Subject: Wearable chair for fitters and inspectors

Hello,

We supply work aids to assembly shops. Many of our customers' people stand or crouch all day in places where no stool will fit. We want a wearable chair: a pair of jointed struts worn on the legs, which swing freely in walking and lock at the knee so that the wearer can sit on them.

It must carry a person of 120 kg, which is 600 N on each seat, also when the sitter leans a little to one side. They should be able to sit at any height, down to a knee bend of 100 degrees. The wearer must be able to stand up at any moment. Neither a flat battery nor a wrong signal may drop someone who is sitting.

The whole set should weigh 3.7 kg. It should run 48 hours between charges and charge from an ordinary USB-C plug. The first users are 1.75 to 1.95 m tall, with waists of 870 to 1,050 mm, and wear their own work shoes. Sets are shared between shifts, so leg length must be changed by hand, without tools. Each seat may be at most 155 mm wide, or the thighs rub in walking. Expect dust, sweat, and light rain between buildings.

We plan on 50 sets a year and would like to build one for about €1,900. A small machine shop with 3D printers and a sewing bench will make them. There is about €2,000 for tooling in all, and two people do the assembly.

Please tell us what you would propose, and where you expect to fall short.

Kind regards,
Marta Lindqvist

---

**What a sitter does to the knee**

The seat's centre lies 219 mm above the knee pivot at the shortest thigh setting and 279 mm at the longest. The worst load is square to the thigh: 600 N × 0.279 m = 167 N m. A sitter who leans aside moves the load about 20 mm off centre. At 50 sets a year with €2,000 for tooling, parts must come from bar, plate, stock sections and printers.

**Design decisions**

1. **The struts stand behind the legs.** Beside a thigh of 90 mm radius, a 45 mm wide frame would have its middle about 112 mm from the load. That puts 600 × 0.112 = 67 N m of sideways bending into the hinge. Behind the leg only the 20 mm lean remains, or 12 N m.

2. **Oil locks the knee.**
   - A ratchet with 72 teeth holds every 5 degrees, so the seat could drop 24 mm onto the next tooth.
   - A friction disc of 30 mm mean radius, with two faces and a friction of 0.3, needs 167 / (2 × 0.3 × 0.03) = 9.3 kN of clamping, plus a one-way clutch for standing up.
   - A cylinder holds at any angle, and one check valve always lets the knee straighten.

3. **The cylinder has a 25 mm bore and works on a 50 mm crank.** Its lever arm is 49 mm at 50 degrees and 31 mm at 110 degrees. In a full squat, 167 / 0.0313 = 5.3 kN. Over 491 mm² that is 10.9 MPa. The 1.5 mm wall of the 7075 pressure tube then carries 10.9 × 25 / 3 = 91 MPa. A relief ball opens near 16.5 MPa.

4. **A small servo moves the valve and never carries the sitter.** It turns a cam that lifts a sprung poppet off a 6 mm port.
   - Both ends of the cam's track are level, so the valve keeps its state without current.
   - Even without friction, the stalled servo lifts only 0.18 / 0.011 × 8 / 2.5 = 52 N. With 600 N square to the thigh, the oil never falls below 600 × 0.219 / 0.05 / 491 = 5.35 MPa. It then holds the poppet down with at least 5.35 × 28.3 = 151 N, so no signal can drop that sitter.
   - A knob on the cam sets the valve by hand.

5. **The last part of the squat is damped.** Past about 80 degrees a tapered spear under the piston enters a 5 mm throat. It brakes someone who sits back on an open valve.

6. **The shank frame is sawn from 6061 channel, 45 × 70 × 2.5 mm.** Channel gives two flanges for the pins without hogging out a block. The 8 mm base pin bears on 2 × 8 × 2.5 = 40 mm², which is 133 MPa. The knee pin is hardened stainless steel, 12 mm with an 8 mm bore. In a full squat the lock pushes the thigh frame up and the sitter pushes it down, so the pin sees about 5.35 − 0.56 = 4.8 kN. In double shear that is 4.8 kN / 126 mm² = 38 MPa.

7. **The thigh tube is 7075, 20 × 2 mm.** At the thigh frame's top it bends under 600 × 0.177 = 106 N m. Over 464 mm³ that is 229 MPa. 6061 yields near 275 MPa and would leave a factor of only 1.2; 7075 leaves about two.

8. **Leg length is set in 20 mm steps.**
   - The seat carrier slides 60 mm on the thigh tube and is held by a spring button that finger and thumb pinch.
   - The 28 × 2 mm lower tube has seven holes for a hand-turned screw with a 6 mm dog, and sets the knee 575 to 695 mm above the floor. While the screw is backed out the tube slides freely, so a hand has to hold it until the dog is in its hole.
   - At full length the foot pushes with 167 / 0.695 = 240 N square to the tube. At the socket, 272 mm higher, that is 65 N m, or 66 MPa. The setting holes lie on the neutral axis.

9. **The seat is a printed ASA shell on metal bearers.** The shell is 138 mm wide. Two 7075 bearers, 72 mm across, carry it against rolling. If the upper bearer takes all 600 N, the carrier's arm sees 25 N m where the lower screw passes through it: 105 MPa.

10. **The covers are printed.** Injection tools for shank, knee and case parts would use up the tooling money several times over. The only mould is a simple one for the foot pad.

11. **The foot follows the shoe.** A yoke links each strut to a strap round the wearer's own shoe, with 30 degrees of swivel each way. The yoke only guides; the rubber foot carries the load.

12. **One cell and one board ride on the belt.** The cell holds 3.7 V × 3 Ah = 11.1 Wh. A reserve capacitor has energy to shut both valves if the cell fails.

**Cables**

- A six-core cable for each leg unplugs outside the case and runs outside the belt to the knee board. Bends in the seat's spine pay out length for the thigh setting.
- The servo's lead crosses the knee over its axis, where its length hardly changes, in a 5 mm gap beside the flange.

**Making**

- Milled: thigh frame, seat carrier, bearers, yoke, servo bracket, valve cam. The knee and crank bores are reamed in one set-up.
- Sawn and milled: the channel. Sawn and drilled: thigh tube and lower tube.
- Turned: cylinder parts, pins, socket, foot parts. The pressure tube is also ground, hard anodised and polished for its seal.
- Printed in ASA: covers, case, caps, seat shell. The shell stands upright so that its wings bend along the layers.
- Cut and sewn: nylon webbing. Cut from sheet: foam, PET films, rubber bumper, aluminium slide guide.
- Coiled: the three springs in each lock.
- Etched and soldered: the control board and two knee boards.
- Moulded: foot pad, in nitrile rubber.
- Bought: seals, bushes, balls, servos, buckles, connectors, cell, screws.

**Assembly and service**

1. Build the valve, piston and cylinder dry. When the thread lock has cured, draw the cylinder empty and fill it with 68 cm³ of ISO VG 15 oil.
2. Bolt the socket into the shank frame and slide in the lower tube. Fit the lock, then the thigh frame and the knee and crank pins.
3. Tie the leads, fit the shank covers, knob and setting screw, then close the knee covers.
4. Add the foot and shoe link, then the carrier and seat.
5. Hang both struts on the sewn harness.

For service, take off the release knob, the setting screw and the cover screws. The lower cover then slides down the tube. Unplug the servo's lead and cut its ties, and the lock comes out after its two pins. The case comes off the belt for washing.

**Check against the brief**

- 600 N on each seat: the stresses above are within the metals' yield. Fatigue is still to be worked out, first for the thigh tube at 229 MPa; the printed shell has yet to prove itself. To be tested with 1.2 kN at the shortest thigh setting and 50 degrees, which gives 10.9 MPa in the oil.
- Knee bend of 100 degrees: met, 110, held at any angle.
- Standing up at any moment: met by the check valve.
- No drop from a flat battery: met, the valve keeps its state without current.
- No drop from a wrong signal: met with 600 N square to the thigh, but missed for someone who rests lightly on the seat, perches nearly upright or briefly lifts off it. The limit, estimated at 90 N at 60 degrees with friction in the cam, is to be tested. The cam needs a catch that lets the servo shut the valve but leaves opening it to the wearer's hand; how the hand reaches it has to be worked out.
- Free swing in walking: to be tested. With the cam's catch, the wearer must first free both knees by hand after each sit.
- Mass of 3.7 kg: missed. The estimate is 4.25 kg, plus 0.12 kg of oil. Question to the buyer: would about 4.4 kg do, plus what the changes below add?
- 48 hours: 11.1 / 0.21 = 53 hours at the estimated draw; to be tested.
- USB-C: met, though a full charge at 0.25 A takes about 3 / 0.25 = 12 hours.
- Wearers of 1.75 to 1.95 m: to be tested on people.
- Own work shoes: to be tested; the strap is laid out for 305 to 425 mm round the instep.
- Waists of 870 to 1,050 mm: met, 790 to 1,170.
- Leg length set without tools: met.
- Seat width of 155 mm: met, 138 over the shell; the webbing strap follows the thigh.
- Dust, sweat and light rain: gasket and film protect the case. The knee boards and servos sit unsealed behind open covers, and varnish for the boards and seals for the servos aren't in the model yet; to be specified and tested.
- €1,900 a set, €2,000 of tooling and assembly by two people: not costed. Parts, the foot pad's mould and the hours per set have to be priced.

Trade-offs:

- In a full squat at the longest thigh setting, about 900 N on one seat opens the relief valve. A heavy wearer who lifts one leg there will sink. The relief ball must open only above 1,200 × 0.279 / 0.0313 / 491 = 21.8 MPa. At 50 degrees 1,200 N brings the oil only to 1,200 × 0.279 / 0.049 / 491 = 13.9 MPa, so even the present valve stays shut there. The thigh tube then sees 2 × 229 = 458 MPa, and 7075 yields near 500. It needs a thicker wall, with a spring button for the narrower bore, and all loaded parts have to be worked out and tested for 1,200 N in a full squat at that setting.
- The end damping also resists a deliberate deep squat, and a hard fall onto the seat still reaches the stop. The stop cup needs a rubber buffer, to be sized within the 10 degrees beyond the brief and drop-tested.
- A shorter wearer needs a shorter lower tube. At 575 mm its top already passes the lock's barrel by about half a millimetre.

Release waits for the cam's catch, the higher relief pressure with its stronger parts, the stop's buffer and the protection of knee boards and servos, none of which the model below has yet, for the open sums, tests and costing, and for the buyer's answer on mass.

design.py (build123d, millimetres) builds the pieces and their assembly, and ends with product, the parts list, where each made piece names the folder of its shop programs. Its other words: bodies: what moves as one, the first standing still; joins: how the copies of a body hold; joints: a tree, each at 0 in the pose drawn; holds_by: the pair that keeps a setting, or hand, or load; stops: copies that meet at the end of a range; loops: pins that close a linkage; followers: pushed along until they touch; springs: their two ends; cables: drawn only; order: each copy with the way it comes from, and how far; show: about six seconds of the product at work; stands: false if it is held, hung or bolted down; mounted: what a wall, door or bench holds; along: threaded on before the wire is fixed; flexes: a piece that bends as the hinge; bends: pressed aside as the other moves; carries: the load of its use; yearly: how many are made in a year; spec: the ratings, loads, sizes and flows of such a product; drives: what moves each axis. Part 1 of 4:

FILE: design.py
"""Wearable chair: two struts with oil-locked knees, hung behind the legs from a webbing harness."""

import functools
import math
from bisect import bisect
from itertools import accumulate
from types import SimpleNamespace

from build123d import *


# Thigh and shank sizes count from the knee axis: x to the rear, y to the wearer's right, z up.
# An outline is a list of corners (u, v) or (u, v, radius); a turned profile is one of (radius, z).

# Knee
KNEE_RANGE = 110
CRANK, CRANK_ANGLE = 50, 60
CRANK_EYE = (CRANK * math.cos(math.radians(CRANK_ANGLE)), CRANK * math.sin(math.radians(CRANK_ANGLE)))
BASE_EYE = (38, -310)
KNEE_PIN_D, KNEE_PIN_BORE, KNEE_PIN_HEAD = 12, 8, 2
EYE_PIN_D, EYE_PIN_HEAD = 8, 1.5
BUSH_WALL = 1  # ISO 3547 wrapped bushes in H7 seats
KNEE_SEAT_D, EYE_SEAT_D = KNEE_PIN_D + 2 * BUSH_WALL, EYE_PIN_D + 2 * BUSH_WALL
PLAY, GRIP, DOWEL_GRIP, LEAD_IN = 0.03, 0.04, 0.03, 0.5  # running fits, press fits, seats of m6 dowels, chamfers
M6_RELIEF, M8_RELIEF, M10_RELIEF = (4.6, 1.5), (6.4, 2), (7.8, 2.65)  # thread reliefs: diameter, width
SEAL_SLOPE = math.tan(math.radians(20))  # of every edge that a seal is pushed over
M2_TAP, M2_CLEAR = (6.5, 8), 2.2  # depths of thread and core hole; clearance hole
KNUCKLE_R, KNUCKLE_ARC = 17.5, (-20, 112)  # knuckle, washers and flange ends form one drum, so that no gap opens or closes; degrees down from the front
WASHER_D, WASHER_T = 2 * KNUCKLE_R, 3.8
MAGNET_D, MAGNET_T, HOLDER_L, HOLDER_FLANGE = 6, 2.5, 5, (10, 0.7)  # the flange sets the magnet proud of the steel pin, 0.8 mm from the sensor

# Shank frame: a channel, open to the rear
CHANNEL_W, CHANNEL_DEPTH, CHANNEL_WALL = 45, 70, 2.5
FLANGE_OUT = CHANNEL_W / 2
FLANGE_IN = FLANGE_OUT - CHANNEL_WALL
WEB_IN = -18
WEB_OUT = WEB_IN - CHANNEL_WALL
FRAME_TOP, FRAME_END = KNUCKLE_R, -376
WEB_NOSE_R = 2  # the web ends level with the axis, rounded, and runs 0.5 mm over the drum
FLANGE_EDGE = [(KNUCKLE_R, 0), (KNUCKLE_R, -90, 60), (31, -250, 120), (48, -298, 20), (48, -321, 12), (28, -338, 15), (28, FRAME_END)]
FLANGE_WINDOWS = [
    [(-12, -34, 6), (6, -34, 6), (6, -93, 6), (-12, -93, 6)],
    [(-12, -107, 6), (7, -107, 6), (14, -186, 6), (-12, -186, 6)],
    [(7, -215, 4), (16, -215, 4), (18, -258, 20), (27, -290, 15), (22, -316, 4), (7, -316, 4)],
    [(-15, -248, 3.5), (-6.5, -248, 3.5), (-6.5, -316, 3.5), (-15, -316, 3.5)],
    [(-11, -339, 6), (14, -339, 6), (14, -362, 6), (-11, -362, 6)],
]
WEB_WINDOWS, WEB_WINDOW_W, WEB_WINDOW_R = [(-34, -136), (-144, -224), (-232, -320), (-340, -362)], 32, 8
LEAD_D, TIE_W, TIE_T = 2.4, 2.5, 1  # the servo's sheathed lead and its ties
LEAD_TIES, TIE_PITCH, TIE_HOLE_D, TIE_SUNK = [(0, -27), (14, -197)], 5, 3.2, 1.1  # on the left flange; the lower tie lies flush under the shell
TIE_HOLES = [(x + side * TIE_PITCH / 2, z) for x, z in LEAD_TIES for side in (-1, 1)]

# Shank setting
SHANK_MIN, SHANK_MAX, SET_PITCH = 575, 695, 20  # knee to floor
TUBE_D, TUBE_WALL, TUBE_L = 28, 2, 346
FOOT_H = 38
SET_Z = -407
SET_PIN_D, SET_HOLE_D, SET_THREAD, SET_THREAD_PITCH = 6, 6.3, 8, 1.25
STOP_PIN_D, STOP_SLOT_W, STOP_LOW = 4, 4.3, -318
STOP_HIGH = STOP_LOW + SHANK_MAX - SHANK_MIN
TUBE_STOP_Z = SHANK_MAX - FOOT_H + STOP_LOW
TUBE_SET_HOLES = [length - FOOT_H + SET_Z + (SET_HOLE_D - SET_PIN_D) / 2 for length in range(SHANK_MIN, SHANK_MAX + 1, SET_PITCH)]  # the dog bears on their lower edges
SOCKET_TOP, SOCKET_END, SOCKET_BORE, SOCKET_D = -326, -423, 31, 34.4
BAND_H, BANDS, BAND_SCREW_X, BAND_TAP, SOCKET_SCREW_HOLE = 10, (-331, -370), 14, (7, 8.3), 4.2
BAND_OUTLINE = [(x * WEB_IN, y * FLANGE_IN, 1.5) for x, y in ((1, 1), (1, -1), (-1, -1), (-1, 1))]
SOCKET_SCREWS = [(x, z) for z in BANDS for x in (-BAND_SCREW_X, BAND_SCREW_X)]
COLLAR_TOP, COLLAR_D, BOSS_W, BOSS_Y = -399, 36, 18, 25.5
LAND_BORE = 28.6  # inside the collar, so that the thread carries the dog close to the tube
SLEEVE_L, SLEEVE_FLANGE, SLEEVE_BORE = 10, 2, 28.3
BEAD_D, BEAD_AT, UNDERCUT_D, UNDERCUT = 31.7, 8, 31.9, (7.85, 10.5)  # each sleeve snaps into the socket
WAVE_WASHER_H = 0.5
SET_Y, SET_TURNS = BOSS_Y + WAVE_WASHER_H, (4, 9)  # turns that free the tube, and that take the screw out
SET_THREAD_END = TUBE_D / 2 + 0.8 - SET_Y  # the dog enters a hole and the head is drawn down on a wave washer; the thread stays clear of the tube
BRAKE_Y, BRAKE_D, BRAKE_L, BRAKE_TIP = 21.5, 4, 10, (2, 1, 0.9)  # a nylon tip drags on the thread, so that a slack screw cannot walk out
BRAKE_Z = SET_Z - SET_THREAD / 2
SET_HEAD_D, SET_STEM_D, SET_HEAD_L, TOMMY_D, TOMMY_L, TOMMY_Z = 13, 8, 24, 4, 24, 19

# Shank covers: rows of (depth under the knee, left, right, front, rear, fullness behind and in front, widest line)
SHANK_ROWS = [
    (25, -29, 29, -26, 24, (3, 4.2), -2), (90, -31, 31, -27, 27, (3, 3.6), 0), (150, -34, 34, -27, 37, (2.8, 3.2), 3),
    (236, -36, 36, -27, 41, (2.6, 3), 6), (270, -36, 36, -27, 61, (2.4, 3), 6), (338, -35, 35, -27, 61, (2.4, 3), 6),
    (354, -35, 35, -27, 57, (2.4, 3), 6), (376, -34, 34, -27, 43, (2.4, 3.1), 5), (400, -28, 28, -24, 29, (2.2, 2.5), 3), (421, -20, 20, -20, 20, (2, 2), 0),
]
COVER_WALL, COVER_SEAM, COVER_GAP = 1.25, -270, 0.3
SHELL_TOP_EDGE = [(-11, -20), (-2, -39), (12, -63), (45, -98), (45, -20)]  # clears the knee covers in a deep squat
SHELL_SCREWS, LOWER_COVER_SCREWS = [(-6, -100), (-11, -240)], [(23, -326), (23, -362)]  # the lower wells slide on behind the collar's boss
WELL_D, WELL_BORE, WELL_FLOOR, SHANK_COVER_THREAD = 9, 6.4, 2.5, 2.5
COVER_RIB, TRIM_W, TRIM_H = [(-19, COVER_SEAM), (-19, -345), (-8, -408)], 2, 0.8  # a rib down each rear corner of the lower cover, on a plane at 45 degrees
KNOB_SLOT, KNOB_GUARD = (39, 9), (1.5, 2)  # a rim round the slot keeps knocks off the release knob

# Thigh frame
THIGH_W, FORK_GAP = 30, 18.2
THIGH_TUBE_X, THIGH_TUBE_D, THIGH_TUBE_WALL = 40, 20, 2
THIGH_TUBE_FOOT, THIGH_TUBE_TOP, THIGH_SOCKET_D = 67, 336, 20.2
THIGH_TOP, THIGH_REAR, THIGH_PIN_Z = 102, 54, 84
FORK_FLOOR, FORK_SILL, FORK_ROOF, FORK_R = 11, 12, 65, 6.5


def off_knuckle(angle, along, radius):
    """A corner on the line that touches the knuckle at an angle down from the front."""
    v = Vector(-KNUCKLE_R, 0, -along).rotate(Axis.Y, -angle)
    return v.X, v.Z, radius


THIGH_OUTLINE = [
    off_knuckle(KNUCKLE_ARC[0], KNUCKLE_R * math.tan(math.radians(KNUCKLE_ARC[1] - KNUCKLE_ARC[0]) / 2), KNUCKLE_R),
    off_knuckle(KNUCKLE_ARC[1], 44, 6),  # the heel clears the shank's web in a full squat
    (40, 38, 30), (THIGH_REAR, 63, 10), (THIGH_REAR, THIGH_TOP), (26, THIGH_TOP), (26, 72, 12), off_knuckle(KNUCKLE_ARC[0], -39, 12),
]
THIGH_WINDOW = [(15, -5, 4), (38, 4, 6), (34, 28, 6), (16, 28, 7)]
THIGH_HOLE, THIGH_HOLE_D = (3, 25), 12
KNEE_COVER_SCREWS = [(7, 43), (41, 58)]

# Knee covers: rows of (height over the knee, left, right, rear, front, fullness), counted toward the front
KNEE_ROWS = [
    (-22, -33, 33, -22, 22, 4.5, 0), (2, -33, 33, -23, 22, 4.5, 0), (18, -33, 33, -35, 23, 4.5, -6), (36, -33, 33, -50, 23, 4.5, -13),
    (54, -30, 30, -56, 22, 4.5, -17), (78, -25, 25, -56, 17, 4.5, -19), (101, -20, 20, -56, 10, 4.5, -22),
]
KNEE_ENDS = dict(start=(22, "y"), end=(4, "flat"))
KNEE_WALL, KNEE_RIM_Y, KNEE_SEAM = 1.5, 24.3, 0.1
KNEE_RIB = [(13, -20), (16, -20), (16, 56), (14.5, 56), (14.5, 45.5), (10.5, 45.5), (10.5, 40.5), (13, 38)]  # leads a knock into the thigh frame
KNEE_TRIM = [(28, 95), (33, 50)]  # a rib down the side of each cover
INSERT_D, INSERT_L = 3, 3  # M2 heat-set inserts
KNEE_APRON = [(-17.7, 8), (-23.7, 34)]  # a ramp that closes the covers' front down to the drum
SHANK_SWEEP = [(-40, -40), (70, -40), (70, 54), (18, 31), (0, 31), (0, KNEE_APRON[0][1]), *KNEE_APRON, (-40, KNEE_APRON[1][1])]
LEG_CABLE_D, LEG_CABLE_X, LEG_CABLE_Y = 3.5, 4, 8
CABLE_TIE_Z = 96.5  # a tie on the cable, under the cover's top, keeps any pull off the plug
KNEE_BOARD_W, KNEE_BOARD_Z, KNEE_BOARD_T, KNEE_BOARD_Y = 24, (-11, 31), 1, 27.2
KNEE_BOARD_HOLES, KNEE_PLUG, SERVO_PLUG = [(-8, -7), (8, 14)], (3.5, 27), (-6.5, 27)
LEAD_CLIP_W, LEAD_CLIP_Z, LEAD_CLIP_Y = 6, (22, 30), 28  # grips the servo's lead in the left cover
LEAD_SWEEP, LEAD_RIM_Y = [(-6, 4), (-6, -40), (70, -40), (70, 32)], 27.5  # where the lead swings, the left rim stands 5 mm off the flange

# Seat carrier and thigh setting
THIGH_TRAVEL, BUTTON_D, BUTTON_HOLE_D, BUTTON_Z = 60, 8, 8.3, 169
CARRIER_W, CARRIER_FRONT, CARRIER_REAR, CARRIER_TOP, CARRIER_R, CARRIER_BORE = 23, 27, 56, 176, 6, 20.2
BUTTON_TIP, BUTTON_TIP_R, CARRIER_HOLE_D = 13, 1.5, 8.5  # each stud stands 1.5 mm proud of a 1.4 mm wall, and finger and thumb pinch both in
CARRIER_SET_HOLES = [BUTTON_Z - step for step in range(0, THIGH_TRAVEL + 1, SET_PITCH)]
ARM_W, ARM_FRONT = 9, 8
ARM_EDGE = [  # inside the seat's spine; it keeps its depth past the lower bearer's screw
    (26, CARRIER_TOP, 3.5), (25, 200), (19, 248, 3), (ARM_FRONT, 248), (ARM_FRONT, 129, 3), (CARRIER_FRONT, 114, 10), (CARRIER_FRONT, THIGH_TOP), (CARRIER_REAR, THIGH_TOP), (CARRIER_REAR, CARRIER_TOP),
]
ARM_HOLES, ARM_HOLE_D = [(18, 132), (18, 146), (17, 160)], 7
BEARERS, BEARER_T, SEAT_RIB_W, SEAT_RIB_Z = (198, 240), 8, 4, (130, 195)
GUIDE_W, GUIDE_T, GUIDE_Z, GUIDE_SCREWS, GUIDE_SLOT_W, GUIDE_STOP_Z = 12, 3.04, (156, 247), (161, 171), 6.3, 240
STOP_SLEEVE_D, STOP_SLEEVE_L = 6, 10

# Seat
SEAT_R, SEAT_BACK = 90, -5
SEAT_FLOOR_T, SEAT_FLOOR_R = 5.5, 95  # the wall tapers to 4.1 at the root of each wing and 2 at its edge
SEAT_FLOOR_X = SEAT_BACK - SEAT_FLOOR_T
THIGH_CENTRE = SEAT_BACK - SEAT_R
SEAT_HALF_OUTLINE = [(69, 132, 12), (69, 218, 30), (38, 276, 20)]
SPINE_W, SPINE_WALL = 26, 1.5
SPINE_OUTLINE = [(-8, 103), (26.5, 103), (26.5, 180, 40), (21, 262, 30), (27, 292, 8), (27, 305), (4, 305), (-8, 274, 20)]
SPINE_ROOM = [(-5, 100), (40, 100), (40, 299), (4, 299), (-5, 274, 18)]
SPINE_RIB = [(14, 288), (23, 205)]
GUSSET, GUSSET_Z = [(9.5, 12), (-18, 46), (-15, 32), (-9, 32), (7, 12)], (134, 250)
GUSSET_FOOT = [*GUSSET[:3], (-8, 12)]  # solid below the strap's tunnel
HANGER_EYE, HANGER_PIN_D, EYE_R, EYE_W, EYE_GAP = (12, 315), 5.5, 7, 54, 40
THIGH_STRAP_Z, TUNNEL_W, TUNNEL_H = 165, 60, 51
CUSHION_T, CUSHION_ANGLE, CUSHION_Z, CLOTH_T = 6, 88, (138, 268), 0.5
CUSHION_CORNER = (20, 54)  # degrees and height that are cut off each upper corner
# Two metal bearers straddle the carrier's arm and carry the shell out to its wings, against rolling
BEARER_HALF = [(-20, 36), (-9.5, 36, 1), (-1, 25, 6), (2.5, 11, 4), (ARM_FRONT + 2.5, 7, 1)]
BEARER_NOTCH, BEARER_HOLE, BEARER_SPOT = ARM_W + 0.1, 4.3, (7.6, 0.5)
SEAT_SCREW_ANGLE, BEARER_SLOT_R = 15, 106.2

# Lock cylinder: z counts from its lower eye. As the knee bends, oil leaves by the port in the floor and returns above the piston
# by the gallery and the reservoir, whose foam makes room for the rod. A sprung poppet shuts the port, and the check ball still
# lets the knee straighten. The cylinder is put together dry. When its thread lock has cured it is drawn empty through the fill
# hole, upright with the rod out and the poppet open, and filled with 68 cm3 of ISO VG 15 hydraulic oil.
RATED_BAR = 106
BORE, ROD_D, ROD_THREAD, LINK_THREAD, ROD_L, ROD_STUBS, ROD_CONE_L, LINK_L = 25, 10, 8, 6, 112.5, (10, 16), 2, 92
CUP_D, CUP_T, CUP_RECESS = 20, 4, (16.4, 3.7)  # lands on the gland in a full squat, 0.7 mm before the piston would meet the baffle
BUMPER_BORE, BUMPER_T = 9.5, 3  # 90 Shore A; grips the rod over the piston, and lands on the seal retainer when the strut is straight
PRESSURE_TUBE_D, BARREL_D, BARREL_BORE, BARREL_THREAD, BARREL_PITCH = 28, 38, 35, 36, 1
BARREL_Z, PRESSURE_TUBE_Z, RETURN_HOLE_Z, FOAM_Z = (10, 166), (30, 155), 148, (32, 140)
FOAM_T, FOAM_ANGLE = 3, 300
LUG_H, RIB_W, RIB_X, NECK_Z, FLOOR_Z = 16, (22, 12), (-15, 13), 20, 38
LUG_Y = FLANGE_IN - BUSH_WALL - 0.2
GROOVE_W, BARREL_GROOVE_D, SPIGOT_GROOVE_D, SPIGOT_GROOVE_Z = 2.15, 34, 22.6, 33
MOUTH_D, MOUTH_L, MOUTH_CONE_L, PILOT_L, BARREL_THREAD_L = 36.4, 4.5, 1.1, 1.3, 13.5  # the seals' lands lie outside the thread
BARREL_GROOVES = [(z, z + GROOVE_W) for z in (BARREL_Z[0] + PILOT_L, BARREL_Z[1] - PILOT_L - GROOVE_W)]
GALLERY_D, GALLERY_Z, GALLERY_END, RETURN_HOLE_D = 6.2, 24, 5.5, 4
PORT_X, PORT_D, PORT_MOUTH_D, PORT_END = 7.4, 6, 8.5, 15
POPPET_HEAD, POPPET_NECK, POPPET_NOSE, POPPET_LIFT = (9.2, 0, 3), (4.1, -1.6, 0), (PORT_D - 2 * PLAY, -2.3, -1.6), 2  # its O-ring seals in the port's cone, its nose closes the reamed port behind the ring, and its head lands on the floor
STEM_D, STEM_L, STEM_CLEAR_D, STEM_CROWN_R = 3, 57, 3.1, 4
STEM_BUSH_D, STEM_BUSH_L, STEM_SEAL_D, STEM_SEAL_L = 6, 3.5, 4.7, 1.4
CLIP_D, CLIP_T, CLIP_GROOVE = 6, 0.6, (2.3, 1.9, 2.6)  # DIN 6799 2.3
POPPET_SPRING = dict(wire=0.45, outer=4.8, active_coils=5, free_length=10.5)  # 6 N open, 4 N shut
CHECK_X, CHECK_D, CHECK_SEAT_D, CHECK_SEAT_Z, RETAINER_Z, RETAINER_L = -7.2, 6, 3, 28.9, 34.8, 3
CHECK_BALL, CHECK_SUNK = 3.969, 0.4  # a 5/32 inch acetal ball beds into a seat of its own radius
CHECK_SPRING = dict(wire=0.25, outer=3.5, active_coils=3, free_length=5)  # opens at 0.3 bar
RETAINER_SEAT = (3.6, 0.7)  # centres the spring; diameter and depth
CHECK_SLOT_L, CHECK_SLOT_W, CHECK_SLOT_DEPTH = 11, 2.5, 6.5  # leads the oil from the ball round spring and retainer
# Past 80 degrees a tapered spear under the piston enters the baffle's throat and throttles the way to the port. A wearer who sits back
# on an open valve is braked with about 1 kN on the seat, and sinks onto the stop cup. The check ball has its own way through the baffle.
SPEAR_D, SPEAR_L, SPEAR_NOSE, SPEAR_WELL = (4.8, 4.95), 26, (4, 2), (5.5, 20)  # diameters at nose and root; diameter and length; diameter and depth
BAFFLE_D, BAFFLE_H, THROAT_D, BAFFLE_SLOT_W = BORE - PLAY, 8, 5, 4
BAFFLE_POCKET_X, BAFFLE_POCKET_W, BAFFLE_POCKET_H = 3.5, 13, 5.5
BAFFLE_SCREWS, BAFFLE_SPOT = [(-3.5, y) for y in (-8.5, 8.5)], (4.2, 2.2)
PISTON_D, PISTON_L, PISTON_SKIRT, PISTON_HUB_D, PISTON_THREAD_END, PISTON_CORE = 24.6, 20.5, 13.5, 17, 8.5, (6.8, 6)  # only seal and guide band touch the bore
PISTON_LIP_D, PISTON_GROOVE, PISTON_BAND, PISTON_CONE = 22.5, (19, 1.5, 6), (21.9, 8.5, 12.5), 2.5
RELIEF_BALL, RELIEF_SEAT_D, RELIEF_APEX, RELIEF_MOUTH_D, RELIEF_ROOM_D = 2.381, 1.2, 0.4, 2.8, 5  # a PEEK ball beds into a lapped 90 degree cone, on a circle of 1.68
RELIEF_INLET_D, RELIEF_INLET_Z, RELIEF_HOLE_D = 1.5, -0.9, 2
FOLLOWER_D, FOLLOWER_Z, FOLLOWER_SPIGOT_D, SPRING_POCKET = 4.6, (0.6, 2.4, 4.4), 2.6, (4.6, 4)  # heights over the ball's centre
RELIEF_SPRING = dict(wire=0.8, outer=4.4, active_coils=7, free_length=12.9)  # 37 N on the seat: opens at 16.5 MPa
GLAND_Z, ROD_BUSH_Z, ROD_SEAL_Z, WIPER_Z, SPANNER_R = (156, 176), 152, (162, 168), 172, 15.5
GLAND_BORE, ROD_SEAL_D, SEAL_RETAINER_D, WIPER_D, SPANNER_HOLE = 10.3, 18, 19, 16, (3, 2.5)
FILL_X, FILL_THREAD, FILL_CORE, FILL_THREAD_L, FILL_SEAL = 14.5, 3, 2.5, 6.5, (3.2, 6, 1)
LINK_D, LINK_HEAD_R, LINK_W, LINK_BORE_L = 15, 12, 16, 38

# Valve drive: the servo turns a face cam, which slides on the bracket and lifts the poppet by its stem. Both ends of the track are
# level, so the valve keeps its state without current, and the last 14 degrees run free of the stem, so no play can hold it ajar.
# Opening takes 0.06 N m unloaded; over 5.5 bar (90 N on the seat at 60 degrees) the oil holds the poppet down against the stalled servo,
# so that no signal can drop a sitter. The knob on the cam's arm shows the state, and sets it by hand
CAM_R, VALVE_SWING, CAM_Z, CAM_LOW, CAM_RISE, RAMP_L, CAM_TRACK, CAM_ARM = 11, 60, -20, 2.4, 2.5, 8, (6, 14.4), 23
CAM_X, CAM_T = PORT_X - CAM_R, CAM_LOW + CAM_RISE
CAM_HALF, CAM_POCKET_D = [(CAM_ARM, 3, 0.5), (16.5, 3, 3), (12.5, 8.5, 2), (4, 8.5, 5), (-5.5, 3.5, 4)], 7
SPLINE_TEETH, SPLINE_D, SPLINE_TOP, SPLINE_TOOTH = 21, 4.8, 13.8, (0.2, 0.26)  # micro servo spline; height and width of the cam's teeth
KNOB_D, KNOB_L, KNOB_GRIP, KNOB_Z = 6, 7.5, 5, CAM_Z + CAM_T / 2
SERVO_Z, SERVO_EAR_T, SERVO_HOLES, SERVO_BOSSES = -31.3, 2.5, (-8.6, 19.2), [(0, 11.6), (6.6, 5.6)]
BRACKET_HALF, BRACKET_GAP, DECK_T = [(22, 5, 2), (0, RIB_W[0] / 2, 10), (RIB_X[0] - CAM_X, RIB_W[0] / 2, 1.5)], (-6.4, 17), 3.5
BRACKET_Z, BRACKET_SCREWS, SERVO_HOLE_L = (SERVO_Z + SERVO_EAR_T, -LUG_H / 2), [(-8.8, y) for y in (-8.5, 8.5)], 10
STEM_Z = CAM_Z + CAM_T  # its foot, with the valve open
POPPET_Z = FLOOR_Z + POPPET_LIFT

# Foot and shoe link: z counts from the lower tube's end
PLUG_L, PLUG_PIN_Z, JOURNAL_D, JOURNAL_Z, FOOT_THREAD = 25, 10, 12, (-17.3, -5), 10  # the plug backs the tube where the yoke lands
PLATE_D, PLATE_Z, PAD_D = 28, (-30, -24), 36
RING_D, RING_H, RING_FLAT, RING_Z = 33, 12, 15.5, -11.15
SWIVEL_BUSH_L, SWIVEL_HOLE_Z = 10, 0.5  # the stop pins' holes vent into the tube
SWIVEL_RANGE, SWIVEL_PIN_D, SWIVEL_PIN_R, SWIVEL_PIN_Z, SWIVEL_SLOT = 30, 4, 10.5, (-8.5, -0.5), (4.4, 3.7)
YOKE_RISE = 60  # twice what a deep sit takes; a bevel on the yoke's bridge then lies flat on the tube
YOKE_RANGE = (-180 - YOKE_RISE, YOKE_RISE)  # downward it swings free under the pad, so that a caught foot only pulls on it
YOKE_SHOULDER = 6  # wave washers keep the yoke from rattling on its shoulder screws
YOKE_L, YOKE_H, YOKE_T, YOKE_END, SHOE_HALF = 160, 10, 4, 5.5, 50
YOKE_THROAT, YOKE_BRIDGE, YOKE_SPLAY = 34, 6, 27
YOKE_PIVOT_D = 5.1
RIVET_D, RIVET_HOLE, RIVET_WASHER_D, RIVET_WASHER_T = 3, 3.2, 9, 0.8  # ISO 7093 washers spread the load on the webbing

# Harness: x to the rear from the middle of the waist, z up from the middle of the belt
WEB_T, BELT_T, BACK_YOKE_T = 1.5, 2, 3
NARROW, MEDIUM, WIDE = 25, 38, 50  # webbing widths
WAIST_BACK, WAIST_SIDE = 110, 168
WAIST_FRONT = -130  # the thigh straps swing clear of the buckle
FACET_Y, FACET_ANGLE, FACET_L, HANGER_ALONG = 70, 12, 56, 21
BAR_R = 3.5  # the middle line of a strap round a buckle's bar
LOCK_PITCH, LOCK_Z, TAB_L, HANGER_L = 22, 3, 22, 136
BUCKLE_BARS, BUCKLE_BAR_R = (-58, 24.5), 4.8
BELT_TAIL_END = 51  # past the front corner: both ends adjust, with 130 mm spare on each, for waists of 790 to 1170
BACK_STRAP_Y, SHOULDER_Y, FRONT_LOCK_Z = (50, 32), (28, 88), 31
BACK_LINE = [(WAIST_BACK + (BELT_T + WEB_T) / 2, 28), (74, 332), (-60, 456)]
BACK_FOLD_Z, BACK_FOLD_R, BACK_FOLD_L = -20, 2.5, 80
CASE_L, CASE_W, CASE_H, CASE_R, CASE_WALL, LID_T = 84, 58, 20.7, 5, 1.5, 1.5  # its y points up on the wearer, and only the wall that faces down has openings
LID_Z, LID_LIP, GASKET_T = CASE_H + 1, (1.2, 3.7), 1.5  # the lid's posts land on the board when the gasket is squeezed by a third
CASE_POSTS, CASE_SCREW_X = [(x, y) for x in (-36, 36) for y in (-22, 22)], 36
CASE_INSERT, CASE_BOSS = (3, 4, 4), (9.4, 7.5)  # two screws hold the case, which comes off the belt for washing
CONTROL_BOARD, CONTROL_BOARD_Z, CELL = (80, 54, 1.6), 12.5, (61.5, 50, 8)
LEG_PLUG_X, LEG_PLUG_Y = (-18, 18), -19
SHIELD_T = 0.5  # keeps the board's pin ends off the cell
BOARD_TOP = CONTROL_BOARD_Z + CONTROL_BOARD[2]
LEG_PLUG_Z, USB_Z = BOARD_TOP + 2, BOARD_TOP + 1.6
FLAP, FLAP_OPEN = (20, 9, 2, 1), 100  # folds back beside its stud
USB_WINDOW, FLAP_STUD_X, FLAP_STUD_D, DRAIN, DRAIN_D = (12.8, 7, 2), 10, 2.5, (-28, 3), 2  # the window takes a USB-C plug's 12.35 x 6.5 grip
COUPLER_D, COUPLER_L, COUPLER_NOSE, COUPLER_COLLAR = 8, 14, (5.5, 7), (6.5, 3.6, 1.5)  # each leg cable unplugs outside the case
KEEPER_W, KEEPER_R, KEEPER_L, KEEPER_Y, KEEPER_ALONG, KEEPER_Z = 15, 5.25, 30, 24, 28, -30  # loops outside the belt, wide enough for a plug
POWER_BUTTON, RELEASE_BUTTON, BUTTON_WELL = (12.5, 19), (25.5, 19), (8, 10)  # both lie under the lid's face, in dishes for a fingertip
STATE_LAMP, SOUNDER, CELL_PLUG = (19, 22.5), (2, 19), (36, 10)
MEMBRANE, MEMBRANE_AT = (34.5, 13.5, 0.125), (15, 19)  # clear keypad film, bonded behind all holes of the lid

# Belt buckle
BUCKLE_STRAP = 50  # width of the strap
BUCKLE_W = 57  # width
BUCKLE_H = 10  # thickness
BUCKLE_L = 87.5  # length, closed
BUCKLE_SOCKET = 60.5  # length of the socket
BUCKLE_POCKET = 38.4  # depth of the pocket for the prongs
BUCKLE_SLOT = 4.6  # length of a strap slot
BUCKLE_BAR = 5  # width of a strap bar
BUCKLE_WALL = 1.8  # wall over the prongs
BUCKLE_RING = 9  # length of the socket's closed mouth

WAIST_AT, WAIST_TURN, WAIST_LEAN, WAIST_TILT = (-112, 123, 990.7), -42.4, -16.2, 6.1
STRIDE = {
    "left": dict(side=-1, splay=-18.8, hip=-4.5, eye=70.5, knee=59, length=695, swivel=-7, yoke=20, shoe=-18),
    "right": dict(side=1, splay=6.4, hip=3, eye=13, knee=48, length=615, swivel=0, yoke=17, shoe=-25),
}

# Turned profiles: outside and inside, each from its lower end up
C = LEAD_IN


def bevelled(d, z0, z1, c=C):
    """A diameter from z0 to z1 with a chamfer at both ends; a negative chamfer opens a bore."""
    return [(d / 2 - c, z0), (d / 2, z0 + abs(c)), (d / 2, z1 - abs(c)), (d / 2 - c, z1)]


def steps(*runs):
    """Diameters (d, z0, z1), one after the other."""
    return [(d / 2, z) for d, z0, z1 in runs for z in (z0, z1)]


def mirrored(half):
    """An outline from its half on one side of the u axis."""
    return half + [(u, -v, *radius) for u, v, *radius in half[::-1]]


def solid(outside):
    return outside, [(0, outside[0][1]), (0, outside[-1][1])]


def headed_pin(d, grip, groove_d, groove_w, head, seat=0):
    """A pin under its head at z = 0, with a DIN 471 groove beyond its grip and a press seat if it must not turn."""
    r, groove, end = (d - PLAY) / 2, -grip - 0.1, -grip - 2.6
    top = [(r, -seat - C), *steps((d + GRIP, -seat, 0))] if seat else [(r, 0)]
    return [(r - C, end), (r, end + C), (r, groove - groove_w), *steps((groove_d, groove - groove_w, groove)), (r, groove), *top, (d / 2 + 2, 0), *bevelled(d + 4, 0, head)[2:]]


KNEE_PIN = headed_pin(KNEE_PIN_D, CHANNEL_W, 11.5, 1.1, KNEE_PIN_HEAD, CHANNEL_WALL), steps((KNEE_PIN_BORE, -CHANNEL_W - 2.6, KNEE_PIN_HEAD))
CRANK_PIN = solid(headed_pin(EYE_PIN_D, THIGH_W, 7.6, 0.9, EYE_PIN_HEAD))
BASE_PIN = solid(headed_pin(EYE_PIN_D, CHANNEL_W, 7.6, 0.9, EYE_PIN_HEAD))
THRUST_WASHER = steps((WASHER_D, 0, WASHER_T)), steps((KNEE_PIN_D + 0.2, 0, WASHER_T))
MAGNET_HOLDER = [*bevelled(KNEE_PIN_BORE - 0.05, -HOLDER_L, 0, 0.3)[:2], ((KNEE_PIN_BORE - 0.05) / 2, -HOLDER_FLANGE[1]), *steps((HOLDER_FLANGE[0], -HOLDER_FLANGE[1], 0))], steps(
    (3, -HOLDER_L, -MAGNET_T), (MAGNET_D + 0.1, -MAGNET_T, 0))
MAGNET_Y = FLANGE_OUT + KNEE_PIN_HEAD + HOLDER_FLANGE[1]
SLEEVE_D = SOCKET_BORE + GRIP
GUIDE_SLEEVE = [(SOCKET_BORE / 2 - 0.3, -SLEEVE_L), *steps((BEAD_D, -BEAD_AT - C, -BEAD_AT), (SLEEVE_D, -BEAD_AT, 0), (COLLAR_D, 0, SLEEVE_FLANGE))], bevelled(SLEEVE_BORE, -SLEEVE_L, SLEEVE_FLANGE, -0.4)
UNDERCUTS = [SOCKET_END + depth for depth in UNDERCUT], [SOCKET_TOP - depth for depth in UNDERCUT[::-1]]
SOCKET_INSIDE = [(SOCKET_BORE / 2 + C, SOCKET_END), *steps(
    (SOCKET_BORE, SOCKET_END + C, UNDERCUTS[0][0]), (UNDERCUT_D, *UNDERCUTS[0]), (LAND_BORE, UNDERCUTS[0][1], COLLAR_TOP),
    (SOCKET_BORE, COLLAR_TOP, UNDERCUTS[1][0]), (UNDERCUT_D, *UNDERCUTS[1]), (SOCKET_BORE, UNDERCUTS[1][1], SOCKET_TOP - C)), (SOCKET_BORE / 2 + C, SOCKET_TOP)]
SETTING_SCREW = solid([*bevelled(SET_PIN_D, -16, 0)[:2], (SET_PIN_D / 2, SET_THREAD_END), (SET_THREAD / 2 - 0.3, SET_THREAD_END),
                       *steps((SET_THREAD, SET_THREAD_END + 0.3, -M8_RELIEF[1]), (M8_RELIEF[0], -M8_RELIEF[1], 0), (SET_HEAD_D, 0, 2)), (SET_STEM_D / 2, 4.5), *bevelled(SET_STEM_D, 0, SET_HEAD_L)[2:]])


def cap(d, wall, depth):
    return solid([(d / 2 - wall - C, -depth), *steps((d - 2 * wall - 0.2, C - depth, 0)), (d / 2, 0), *bevelled(d, 0, 2, 1)[2:]])


TUBE_CAP, LOWER_TUBE_CAP = cap(THIGH_TUBE_D, THIGH_TUBE_WALL, 8), cap(TUBE_D, TUBE_WALL, 4)
SPIGOT_D, PILOT_D = BORE - 0.06, MOUTH_D - 0.1
VALVE_BODY_TOP = [
    *steps((BARREL_D, LUG_H / 2, BARREL_Z[0]), (PILOT_D, BARREL_Z[0], BARREL_GROOVES[0][0]), (BARREL_GROOVE_D, *BARREL_GROOVES[0])), (BARREL_THREAD / 2, BARREL_GROOVES[0][1]), *bevelled(BARREL_THREAD, 0, NECK_Z, 0.7)[2:],
    *steps((PRESSURE_TUBE_D, NECK_Z, PRESSURE_TUBE_Z[0]), (SPIGOT_D, PRESSURE_TUBE_Z[0], SPIGOT_GROOVE_Z), (SPIGOT_GROOVE_D, SPIGOT_GROOVE_Z, SPIGOT_GROOVE_Z + GROOVE_W)),
    (SPIGOT_D / 2, SPIGOT_GROOVE_Z + GROOVE_W), *bevelled(SPIGOT_D, 0, FLOOR_Z)[2:],
]
LUG_OUTLINE = mirrored([(RIB_X[1], RIB_W[1] / 2, 2), (LUG_H / 2, RIB_W[1] / 2 + 3, 5), (LUG_H / 2, LUG_Y), (-LUG_H / 2, LUG_Y), (-LUG_H / 2, RIB_W[0] / 2, 5), (RIB_X[0], RIB_W[0] / 2, 1.5)])
PRESSURE_TUBE = steps((PRESSURE_TUBE_D, *PRESSURE_TUBE_Z)), [  # the piston goes in by the cone at the lower end, and never passes the return holes
    (BORE / 2 + 1.5 * SEAL_SLOPE, PRESSURE_TUBE_Z[0]), (BORE / 2, PRESSURE_TUBE_Z[0] + 1.5), *bevelled(BORE, *PRESSURE_TUBE_Z, -C)[2:]]
BARREL_MOUTH = [(MOUTH_D / 2 + MOUTH_CONE_L * SEAL_SLOPE, 0), *steps((MOUTH_D, MOUTH_CONE_L, MOUTH_L), (BARREL_THREAD, MOUTH_L, BARREL_THREAD_L)), (BARREL_BORE / 2, BARREL_THREAD_L)]
RESERVOIR_TUBE = steps((BARREL_D, *BARREL_Z)), [(r, BARREL_Z[0] + depth) for r, depth in BARREL_MOUTH] + [(r, BARREL_Z[1] - depth) for r, depth in BARREL_MOUTH[::-1]]
GLAND_FLANGE_TOP = 169
GLAND = [
    *bevelled(BARREL_THREAD, GLAND_Z[0], 0, 0.7)[:2], (BARREL_THREAD / 2, BARREL_GROOVES[1][0]),
    *steps((BARREL_GROOVE_D, *BARREL_GROOVES[1]), (PILOT_D, BARREL_GROOVES[1][1], BARREL_Z[1]), (BARREL_D, BARREL_Z[1], GLAND_FLANGE_TOP)), (11, GLAND_FLANGE_TOP), (10, GLAND_Z[1]),
], [
    *bevelled(SEAL_RETAINER_D, GLAND_Z[0], 0, -C)[:2], (SEAL_RETAINER_D / 2, ROD_SEAL_Z[0] + 0.2),
    *steps((ROD_SEAL_D, ROD_SEAL_Z[0] + 0.2, ROD_SEAL_Z[1]), (GLAND_BORE, ROD_SEAL_Z[1], WIPER_Z)), (WIPER_D / 2, WIPER_Z), *bevelled(WIPER_D, 0, GLAND_Z[1], -0.3)[2:],
]
RETAINER_PILOT_D = SEAL_RETAINER_D - 0.05  # slides into the gland, which clamps its flange on the pressure tube, so that the bush's seat keeps its size
SEAL_RETAINER = [
    *bevelled(SPIGOT_D, ROD_BUSH_Z, 0)[:2], (SPIGOT_D / 2, PRESSURE_TUBE_Z[1]), *steps((PRESSURE_TUBE_D, PRESSURE_TUBE_Z[1], GLAND_Z[0])),
    (RETAINER_PILOT_D / 2, GLAND_Z[0]), *bevelled(RETAINER_PILOT_D, 0, ROD_SEAL_Z[0], 0.3)[2:],
], bevelled(ROD_D + 2 * BUSH_WALL, ROD_BUSH_Z, ROD_SEAL_Z[0], -0.3)
RELIEF_FLOOR, RELIEF_DRILLED = RELIEF_APEX + RELIEF_MOUTH_D / 2, RELIEF_INLET_Z - RELIEF_INLET_D
PISTON = [
    (SPEAR_NOSE[0] / 2, -SPEAR_L), (SPEAR_D[0] / 2, SPEAR_NOSE[1] - SPEAR_L), (SPEAR_D[1] / 2, 0), *bevelled(PISTON_LIP_D, 0, 0)[:2], (PISTON_LIP_D / 2, PISTON_GROOVE[1]),
    *steps(PISTON_GROOVE, (PISTON_D, PISTON_GROOVE[2], PISTON_BAND[1]), PISTON_BAND, (PISTON_D, PISTON_BAND[2], PISTON_SKIRT)),
    (PISTON_HUB_D / 2 + PISTON_CONE, PISTON_SKIRT), *steps((PISTON_HUB_D, PISTON_SKIRT + PISTON_CONE, PISTON_L)),
], [
    (0, -SPEAR_L), (0, RELIEF_DRILLED - 0.3 * RELIEF_SEAT_D), *steps((RELIEF_SEAT_D, RELIEF_DRILLED, RELIEF_APEX + RELIEF_SEAT_D / 2)), (RELIEF_MOUTH_D / 2, RELIEF_FLOOR),
    *steps((RELIEF_ROOM_D, RELIEF_FLOOR, PISTON_CORE[1]), (*PISTON_CORE, PISTON_THREAD_END), (ROD_THREAD, PISTON_THREAD_END, PISTON_L)),
]
RELIEF_OUTLETS, RELIEF_OUTLET_L = [Rot(Z=turn) * Pos((PISTON_HUB_D + PISTON_CONE) / 2, 0, PISTON_SKIRT + PISTON_CONE / 2) * Rot(Y=45) for turn in (90, 270)], 11
ROD_GROUND_D = ROD_D - 0.06  # 0.015 of hard chrome brings it to f8
SPRING_POCKET_Z = SPRING_POCKET[1] - ROD_STUBS[0]
PISTON_ROD = [
    *bevelled(ROD_THREAD, -ROD_STUBS[0], 0, 0.8)[:2], (ROD_THREAD / 2, -M8_RELIEF[1]), *steps((M8_RELIEF[0], -M8_RELIEF[1], 0)), *bevelled(ROD_GROUND_D, 0, 0, 0.2)[:2],
    (ROD_GROUND_D / 2, ROD_L - ROD_CONE_L), (ROD_GROUND_D / 2 - ROD_CONE_L * SEAL_SLOPE, ROD_L),  # opens the rod seal's lip, which clears the thread
    *steps((M6_RELIEF[0], ROD_L, ROD_L + M6_RELIEF[1])), (LINK_THREAD / 2, ROD_L + M6_RELIEF[1]), *bevelled(LINK_THREAD, 0, ROD_L + ROD_STUBS[1], 0.7)[2:],
], [*steps((SPRING_POCKET[0], -ROD_STUBS[0], SPRING_POCKET_Z)), (0, SPRING_POCKET_Z), (0, ROD_L + ROD_STUBS[1])]
CUP_APEX = RELIEF_BALL / math.sqrt(2)
RELIEF_FOLLOWER = steps((FOLLOWER_D, *FOLLOWER_Z[:2]), (FOLLOWER_SPIGOT_D, *FOLLOWER_Z[1:])), [
    (CUP_APEX - FOLLOWER_Z[0], FOLLOWER_Z[0]), (0, CUP_APEX), (0, FOLLOWER_Z[2])]
STOP_CUP = [(CUP_D / 2, -CUP_RECESS[1]), *bevelled(CUP_D, 0, CUP_T, 1)[2:]], steps((CUP_RECESS[0], -CUP_RECESS[1], 0), (LINK_THREAD + 0.1, 0, CUP_T))
LINK_END, LINK_THREAD_L = CUP_T - LINK_L, 15
ROD_LINK = [*bevelled(LINK_D, LINK_END, 0)[:2], (LINK_D / 2, -22), (LINK_HEAD_R, -8), (LINK_HEAD_R, 5), (7, 10)], [
    *steps((LINK_THREAD, LINK_END, LINK_END + LINK_THREAD_L), (5, LINK_END + LINK_THREAD_L, LINK_END + LINK_BORE_L)), (0, LINK_END + LINK_BORE_L + 1.5), (0, 10)]
HANGER_PIN = solid(bevelled(HANGER_PIN_D - 0.2, -EYE_W / 2, EYE_W / 2))
STEM_CROWN = STEM_CROWN_R - math.sqrt(STEM_CROWN_R**2 - (STEM_D / 2) ** 2)
VALVE_STEM = solid([*steps((STEM_D, 0, CLIP_GROOVE[1]), CLIP_GROOVE, (STEM_D, CLIP_GROOVE[2], STEM_L - 0.8)), (STEM_D / 2 - 0.8 * SEAL_SLOPE, STEM_L)])
STEM_TOP = STEM_Z + STEM_L - POPPET_Z  # the stem is pressed to the floor of the poppet's hole
VALVE_POPPET = [*bevelled(*POPPET_NOSE)[:2], steps(POPPET_NOSE)[1], *steps(POPPET_NECK, POPPET_HEAD)[:3], *bevelled(*POPPET_HEAD)[2:]], [
    *steps((STEM_D - DOWEL_GRIP, POPPET_NOSE[1], STEM_TOP)), (0, STEM_TOP), (0, POPPET_HEAD[2])]
STEM_BUSH = [((STEM_BUSH_D + GRIP) / 2, 0), *bevelled(STEM_BUSH_D + GRIP, 0, STEM_BUSH_L)[2:]], steps((STEM_D + 0.07, 0, STEM_BUSH_L))
RELEASE_KNOB = [(KNOB_D / 2, 0), *bevelled(KNOB_D, 0, KNOB_L)[2:]], steps((M2_CLEAR, 0, KNOB_GRIP), (4.1, KNOB_GRIP, KNOB_L))
RETAINER = [*bevelled(CHECK_D + GRIP, 0, RETAINER_L, 0.3)[:2], ((CHECK_D + GRIP) / 2, RETAINER_L)], steps((RETAINER_SEAT[0], 0, RETAINER_SEAT[1]), (2.5, RETAINER_SEAT[1], RETAINER_L))
BAFFLE = [(BAFFLE_D / 2, 0), *bevelled(BAFFLE_D, 0, BAFFLE_H, 0.3)[2:]], [(THROAT_D / 2, 0), *bevelled(THROAT_D, 0, BAFFLE_H, -C)[2:]]
STOP_SLEEVE = steps((STOP_SLEEVE_D, 0, STOP_SLEEVE_L)), steps((4.2, 0, STOP_SLEEVE_L))
PLUG_D = TUBE_D - 2 * TUBE_WALL - 0.2
FOOT_FITTING = [
    *bevelled(FOOT_THREAD, PLATE_Z[0], 0, 1)[:2], (FOOT_THREAD / 2, JOURNAL_Z[0] - M10_RELIEF[1]),
    *steps((M10_RELIEF[0], JOURNAL_Z[0] - M10_RELIEF[1], JOURNAL_Z[0]), (JOURNAL_D - 0.05, *JOURNAL_Z), (TUBE_D, JOURNAL_Z[1], 0)),
    (PLUG_D / 2, 0), *bevelled(PLUG_D, 0, PLUG_L)[2:],
], [(0, PLATE_Z[0]), (0, 2), *steps((20, 2, PLUG_L))]
FOOT_PLATE = [*bevelled(PLATE_D, PLATE_Z[0], 0, 2)[:2], (PLATE_D / 2, PLATE_Z[1]), (8, PLATE_Z[1] + 2), (8, JOURNAL_Z[0])], steps((FOOT_THREAD, PLATE_Z[0], JOURNAL_Z[0]))
FOOT_PAD = [(0, -FOOT_H), (PAD_D / 2, -FOOT_H, 10), (PAD_D / 2, PLATE_Z[1]), *FOOT_PLATE[0][2::-1], (0, PLATE_Z[0])]
SWIVEL_RING = bevelled(RING_D, -RING_H / 2, RING_H / 2, 1), [
    (JOURNAL_D / 2 + BUSH_WALL + 0.3, -RING_H / 2), *steps((JOURNAL_D + 2 * BUSH_WALL, 0.3 - RING_H / 2, SWIVEL_BUSH_L - RING_H / 2), (JOURNAL_D + 0.5, SWIVEL_BUSH_L - RING_H / 2, RING_H / 2))]


def on_seat(ball, hole):
    """How far a ball's centre stands from the mouth of the hole that it closes."""
    return math.sqrt(ball**2 - hole**2) / 2


CHECK_BALL_Z = CHECK_SEAT_Z + on_seat(CHECK_BALL, CHECK_SEAT_D) - CHECK_SUNK
CHECK_SPRING_Z = CHECK_BALL_Z + on_seat(CHECK_BALL, CHECK_SPRING["outer"] - 2 * CHECK_SPRING["wire"])
CHECK_SPRING["fitted_length"] = RETAINER_Z + RETAINER_SEAT[1] - CHECK_SPRING_Z
RELIEF_BALL_Z = RELIEF_APEX + CUP_APEX
RELIEF_SPRING_Z = RELIEF_BALL_Z + FOLLOWER_Z[1]
RELIEF_SPRING["fitted_length"] = PISTON_L + SPRING_POCKET_Z - RELIEF_SPRING_Z
POPPET_SPRING_Z = STEM_Z + CLIP_GROOVE[2]

POPPET_SPRING["fitted_length"] = -LUG_H / 2 - POPPET_SPRING_Z


# Outlines and strap paths


def rounding(before, corner, after):
    """The circle (u, v, radius) that rounds a corner; its radius is negative where the line turns right."""
    p, radius = Vector(corner[:2]), corner[2] if len(corner) > 2 else 0
    if not radius:
        return p.X, p.Y, 0
    a, b = (p - Vector(before[:2])).normalized(), (Vector(after[:2]) - p).normalized()
    centre = p + (b - a).normalized() * (radius / math.sqrt((1 + a.dot(b)) / 2))
    return centre.X, centre.Y, math.copysign(radius, a.cross(b).Z)


def tangent(a, b):
    """The straight line from circle a to circle b: start, end and heading in radians."""
    du, dv = b[0] - a[0], b[1] - a[1]
    heading = math.atan2(dv, du) - math.asin((b[2] - a[2]) / math.hypot(du, dv))
    return *(Vector(c[0] + c[2] * math.sin(heading), c[1] - c[2] * math.cos(heading)) for c in (a, b)), heading


def outline(corners, plane=Plane.XY):
    """The face inside the corners, each rounded to its radius."""
    circles = [rounding(corners[k - 1], c, corners[(k + 1) % len(corners)]) for k, c in enumerate(corners)]
    lines = [tangent(circles[k - 1], c) for k, c in enumerate(circles)]
    with BuildSketch(plane) as sketch:
        with BuildLine():
            for (start, end, _), circle, following in zip(lines, circles, lines[1:] + lines[:1]):
                Line(start, end)
                if circle[2]:
                    TangentArc(end, following[0], tangent=end - start)
        make_face()
    return sketch.sketch


def half_section(profile):
    outside, inside = profile
    return outline(outside + inside[::-1], Plane.XZ)


def path(corners):
    """The circles that a strap runs round, from the corners of its middle line."""
    return [(*corners[0][:2], 0), *(rounding(*three) for three in zip(corners, corners[1:], corners[2:])), (*corners[-1][:2], 0)]


def strap_loop(u, v, heading, radius, thick, tail):
    """A strap arrives along heading, runs round the bar at (u, v) and lies back on itself."""
    ahead = Vector(1, 0).rotate(Axis.Z, heading)
    inward = ahead.rotate(Axis.Z, math.copysign(90, radius))
    seam = Vector(u, v) + inward * (thick + 0.1 - abs(radius))
    dip, end = seam - ahead * (3 * abs(radius)) + inward * abs(radius), seam - ahead * tail
    return [(u, v, radius), (dip.X, dip.Y, -radius), (end.X, end.Y, 0)]


def backward(circles):
    return [(u, v, -r) for u, v, r in circles[::-1]]


def between(a, b, distance, out=0):
    """The point at a distance from a toward b, set off to the right by out."""
    along = (Vector(b) - Vector(a)).normalized()
    p = Vector(a) + along * distance + along.rotate(Axis.Z, -90) * out
    return p.X, p.Y


def strap(circles, width, thick=WEB_T, shifts=None, widths=None, holes=()):
    """A strap's straight runs, each with the bend that follows it. Its width lies along z; shifts move it that way at each circle."""
    shifts, widths = shifts or [0] * len(circles), widths or [width] * len(circles)
    lines, runs = [tangent(a, b) for a, b in zip(circles, circles[1:])], []
    for k, (start, end, heading) in enumerate(lines):
        u, v, radius = circles[k + 1]
        way = math.copysign(1, radius)
        turn = way * (way * math.degrees(lines[k + 1][2] - heading) % 360) if radius else 0
        runs.append(SimpleNamespace(ends=(start, end), ahead=(end - start).normalized(), shifts=shifts[k:k + 2], widths=widths[k:k + 2], centre=(u, v, 0), radius=abs(radius), turn=turn))
    return SimpleNamespace(runs=runs, thick=thick, holes=holes)


def lap(bends, turns, out, tail=3):
    """A layer of a hook-and-loop closure, set out from the inner one. It runs along v between two bends, and round each by its turn."""
    circles, ends = [(u, v, r + math.copysign(out, r)) for u, v, r in bends], []
    for (u, v, r), turn, way in zip(circles, turns, (-1, 1)):
        ahead = Vector(0, 1).rotate(Axis.Z, way * math.copysign(turn, r))
        end = Vector(u, v) + ahead.rotate(Axis.Z, -90) * r + ahead * (tail * way)
        ends.append((end.X, end.Y, 0))
    return [ends[0], *circles, ends[1]]


def closed_strap(bends, turns, back, width, holes=(), tail=3):
    """A strap whose ends lap, and the tape between them."""
    apart = WEB_T + TAPE_T
    return strap(lap(bends, turns, 0)[:-1] + back + lap(bends, turns, apart, tail)[1:], width, holes=holes), strap(lap(bends, turns, apart / 2), width, TAPE_T)


def back_strap(side):
    """Its lower end is folded back over the belt and sewn to itself."""
    corners = [(BACK_LINE[0][0], BACK_FOLD_Z), (*BACK_LINE[0], 30), between(BACK_LINE[1], BACK_LINE[0], 12)]
    (_, bend, top), out = path(corners), WEB_T + 0.1
    fold = strap_loop(BACK_LINE[0][0] + BACK_FOLD_R, BACK_FOLD_Z, -90, BACK_FOLD_R, WEB_T, 0)[:2]
    circles = [(*between(*BACK_LINE[:2], BACK_FOLD_L, out), 0), (*bend[:2], -bend[2] - out), *backward(fold), bend, top]
    low, high = BACK_STRAP_Y
    seam = low + (high - low) * BACK_FOLD_L / math.dist(BACK_LINE[0], top[:2])
    return strap(circles, NARROW, shifts=[-side * y for y in (seam, *[low] * 4, high)])


TAIL_OUT = BELT_T + 0.1
FRONT_LOCK_X = WAIST_FRONT - TAIL_OUT / 2


def shoulder_strap(side):
    chest, bar = FRONT_LOCK_X + BAR_R, FRONT_LOCK_Z + LOCK_PITCH
    corners = [between(BACK_LINE[1], BACK_LINE[2], 12), (*BACK_LINE[2], 70), (-185, 462, 75), (-200, 290, 150), (chest, bar + 55, 60), (chest, bar)]  # over the chest
    circles = path(corners)[:-1] + strap_loop(FRONT_LOCK_X, bar, -90, -BAR_R, WEB_T, 38)
    return strap(circles, MEDIUM, shifts=[-side * SHOULDER_Y[0]] + [-side * SHOULDER_Y[1]] * (len(circles) - 1))


BELT_HALF = [
    (WAIST_BACK, FACET_Y, 20), (WAIST_BACK - FACET_L * math.sin(math.radians(FACET_ANGLE)), FACET_Y + FACET_L * math.cos(math.radians(FACET_ANGLE)), 40),
    (56, WAIST_SIDE, 40), (-76, WAIST_SIDE, 50), (WAIST_FRONT, 120, 35),
]
BELT_END_Y = (BUCKLE_BARS[1] - BUCKLE_BARS[0]) / 2
BUCKLE_X, CASE_X = WAIST_FRONT - BUCKLE_BAR_R, -4
BELT_BENDS = path([(WAIST_BACK, 0), *BELT_HALF, (WAIST_FRONT, 0)])[1:-1]
BELT_RIGHT = [  # round the waist, through the buckle, and back along the outside
    *BELT_BENDS, *strap_loop(BUCKLE_X, BELT_END_Y, -90, -BUCKLE_BAR_R, BELT_T, 0)[:2],
    (*BELT_BENDS[-1][:2], -BELT_BENDS[-1][2] - TAIL_OUT), (*between(BELT_HALF[-1][:2], BELT_HALF[-2][:2], BELT_TAIL_END, -TAIL_OUT), 0)]
BELT = strap([(u, -v, r) for u, v, r in BELT_RIGHT[::-1]] + BELT_RIGHT, WIDE, BELT_T, holes=[(CASE_X + x, WAIST_SIDE) for x in (-CASE_SCREW_X, CASE_SCREW_X)])
LOOP_LAP, LOOP_FOOT = WEB_T + 0.1, 2 - WIDE / 2  # each shoulder strap ends in a sewn ring that slides on the belt and keeps its spare end
BELT_LOOP = strap([(-BAR_R, -TAB_L / 2, 0), (0, FRONT_LOCK_Z, -BAR_R), (-LOOP_LAP / 2, LOOP_FOOT, -BAR_R - LOOP_LAP / 2), (-BAR_R - LOOP_LAP, TAB_L / 2, 0)], MEDIUM)
YOKE_OUT = (WEB_T + BACK_YOKE_T) / 2
YOKE_BEND = rounding(BACK_LINE[0], (*BACK_LINE[1], 25), BACK_LINE[2])
BACK_YOKE = strap(
    [(*between(BACK_LINE[1], BACK_LINE[0], 36, -YOKE_OUT), 0), (*YOKE_BEND[:2], YOKE_BEND[2] + YOKE_OUT), (*between(BACK_LINE[1], BACK_LINE[2], 58, YOKE_OUT), 0)],
    0, BACK_YOKE_T, widths=[94, 98, 132])
STRAP_TAIL = strap([(0, 0, 0), (18, 9, 9), (-58, 3, 0)], NARROW)  # the spare length of a back strap
LUMBAR_PAD = (134, 56, 4)
HANGER_TAB = strap([(-TAB_L, -BAR_R, 0), *strap_loop(0, 0, 0, BAR_R, WEB_T, TAB_L)], MEDIUM)
CABLE_KEEPER = strap([(-KEEPER_L, -KEEPER_R, 0), *strap_loop(0, 0, 0, KEEPER_R, WEB_T, KEEPER_L)], KEEPER_W)
HANGER = strap(backward(strap_loop(0, 0, 180, -BAR_R, WEB_T, 60)) + strap_loop(HANGER_L, 0, 0, BAR_R, WEB_T, 45), MEDIUM)
TAPE_T = 2  # hook and loop, closed
STRAP_R = SEAT_R + WEB_T / 2
THIGH_FRONT, THIGH_BEND = -78, 58
THIGH_BENDS = [(THIGH_FRONT + THIGH_BEND, v, -THIGH_BEND) for v in (THIGH_BEND + WEB_T + TAPE_T - STRAP_R, STRAP_R - THIGH_BEND)]
THIGH_STRAP, THIGH_TAPE = closed_strap(THIGH_BENDS, (75, 52), [(0, 0, -STRAP_R)], WIDE)  # laps 200 mm: half of it holds on thighs of 475 to 675
INSTEP, INSTEP_BEND, SOLE, SOLE_BEND, SHOE_TAIL = 52, 33, -48, 10, 55  # the free end is pulled to open the strap
INSTEP_BENDS = [(INSTEP - INSTEP_BEND, v, INSTEP_BEND) for v in (INSTEP_BEND + WEB_T + TAPE_T - SHOE_HALF, SHOE_HALF - INSTEP_BEND)]
SHOE_STRAP, SHOE_TAPE = closed_strap(  # laps 120 mm: half of it holds on shoes of 305 to 425 round the instep
    INSTEP_BENDS, (82, 55), [(SOLE + SOLE_BEND, side * (SHOE_HALF - SOLE_BEND), SOLE_BEND) for side in (1, -1)], NARROW, [(0, SHOE_HALF), (0, -SHOE_HALF)], SHOE_TAIL)
HEEL_X, HEEL_BEND, HEEL_W, HEEL_DROP, HEEL_Y = 105, 40, 20, 15, SHOE_HALF - WEB_T  # keeps the loop from being pushed toward the toe
HEEL_STRAP = strap(path(mirrored([(-NARROW / 2, HEEL_Y), (HEEL_X, HEEL_Y, HEEL_BEND)])), HEEL_W, holes=[(0, HEEL_Y), (0, -HEEL_Y)])
YOKE_IN = SHOE_HALF + WEB_T / 2 + RIVET_WASHER_T + 0.2
YOKE_FORK = (RING_FLAT + WAVE_WASHER_H + 0.05, RING_FLAT + YOKE_SHOULDER - 0.05)
YOKE_SLOPE = math.tan(math.radians(YOKE_SPLAY))
YOKE_CROTCHES = [(-x, YOKE_FORK[0] + (x - YOKE_END) * YOKE_SLOPE, 7) for x in (YOKE_THROAT, YOKE_THROAT + YOKE_BRIDGE)]
YOKE_ELBOWS = [(-YOKE_END - (y - fork) / YOKE_SLOPE, y, 45) for y, fork in zip((YOKE_IN, YOKE_IN + YOKE_T), YOKE_FORK)]
YOKE_HALF = [
    YOKE_CROTCHES[0], (-YOKE_END, YOKE_FORK[0], 2), (YOKE_END, YOKE_FORK[0], 1), (YOKE_END, YOKE_FORK[1], 1), (-YOKE_END - 1, YOKE_FORK[1], 7), YOKE_ELBOWS[1],
    (-YOKE_L - YOKE_END, YOKE_IN + YOKE_T, 1.8), (-YOKE_L - YOKE_END, YOKE_IN, 1), YOKE_ELBOWS[0], YOKE_CROTCHES[1],
]
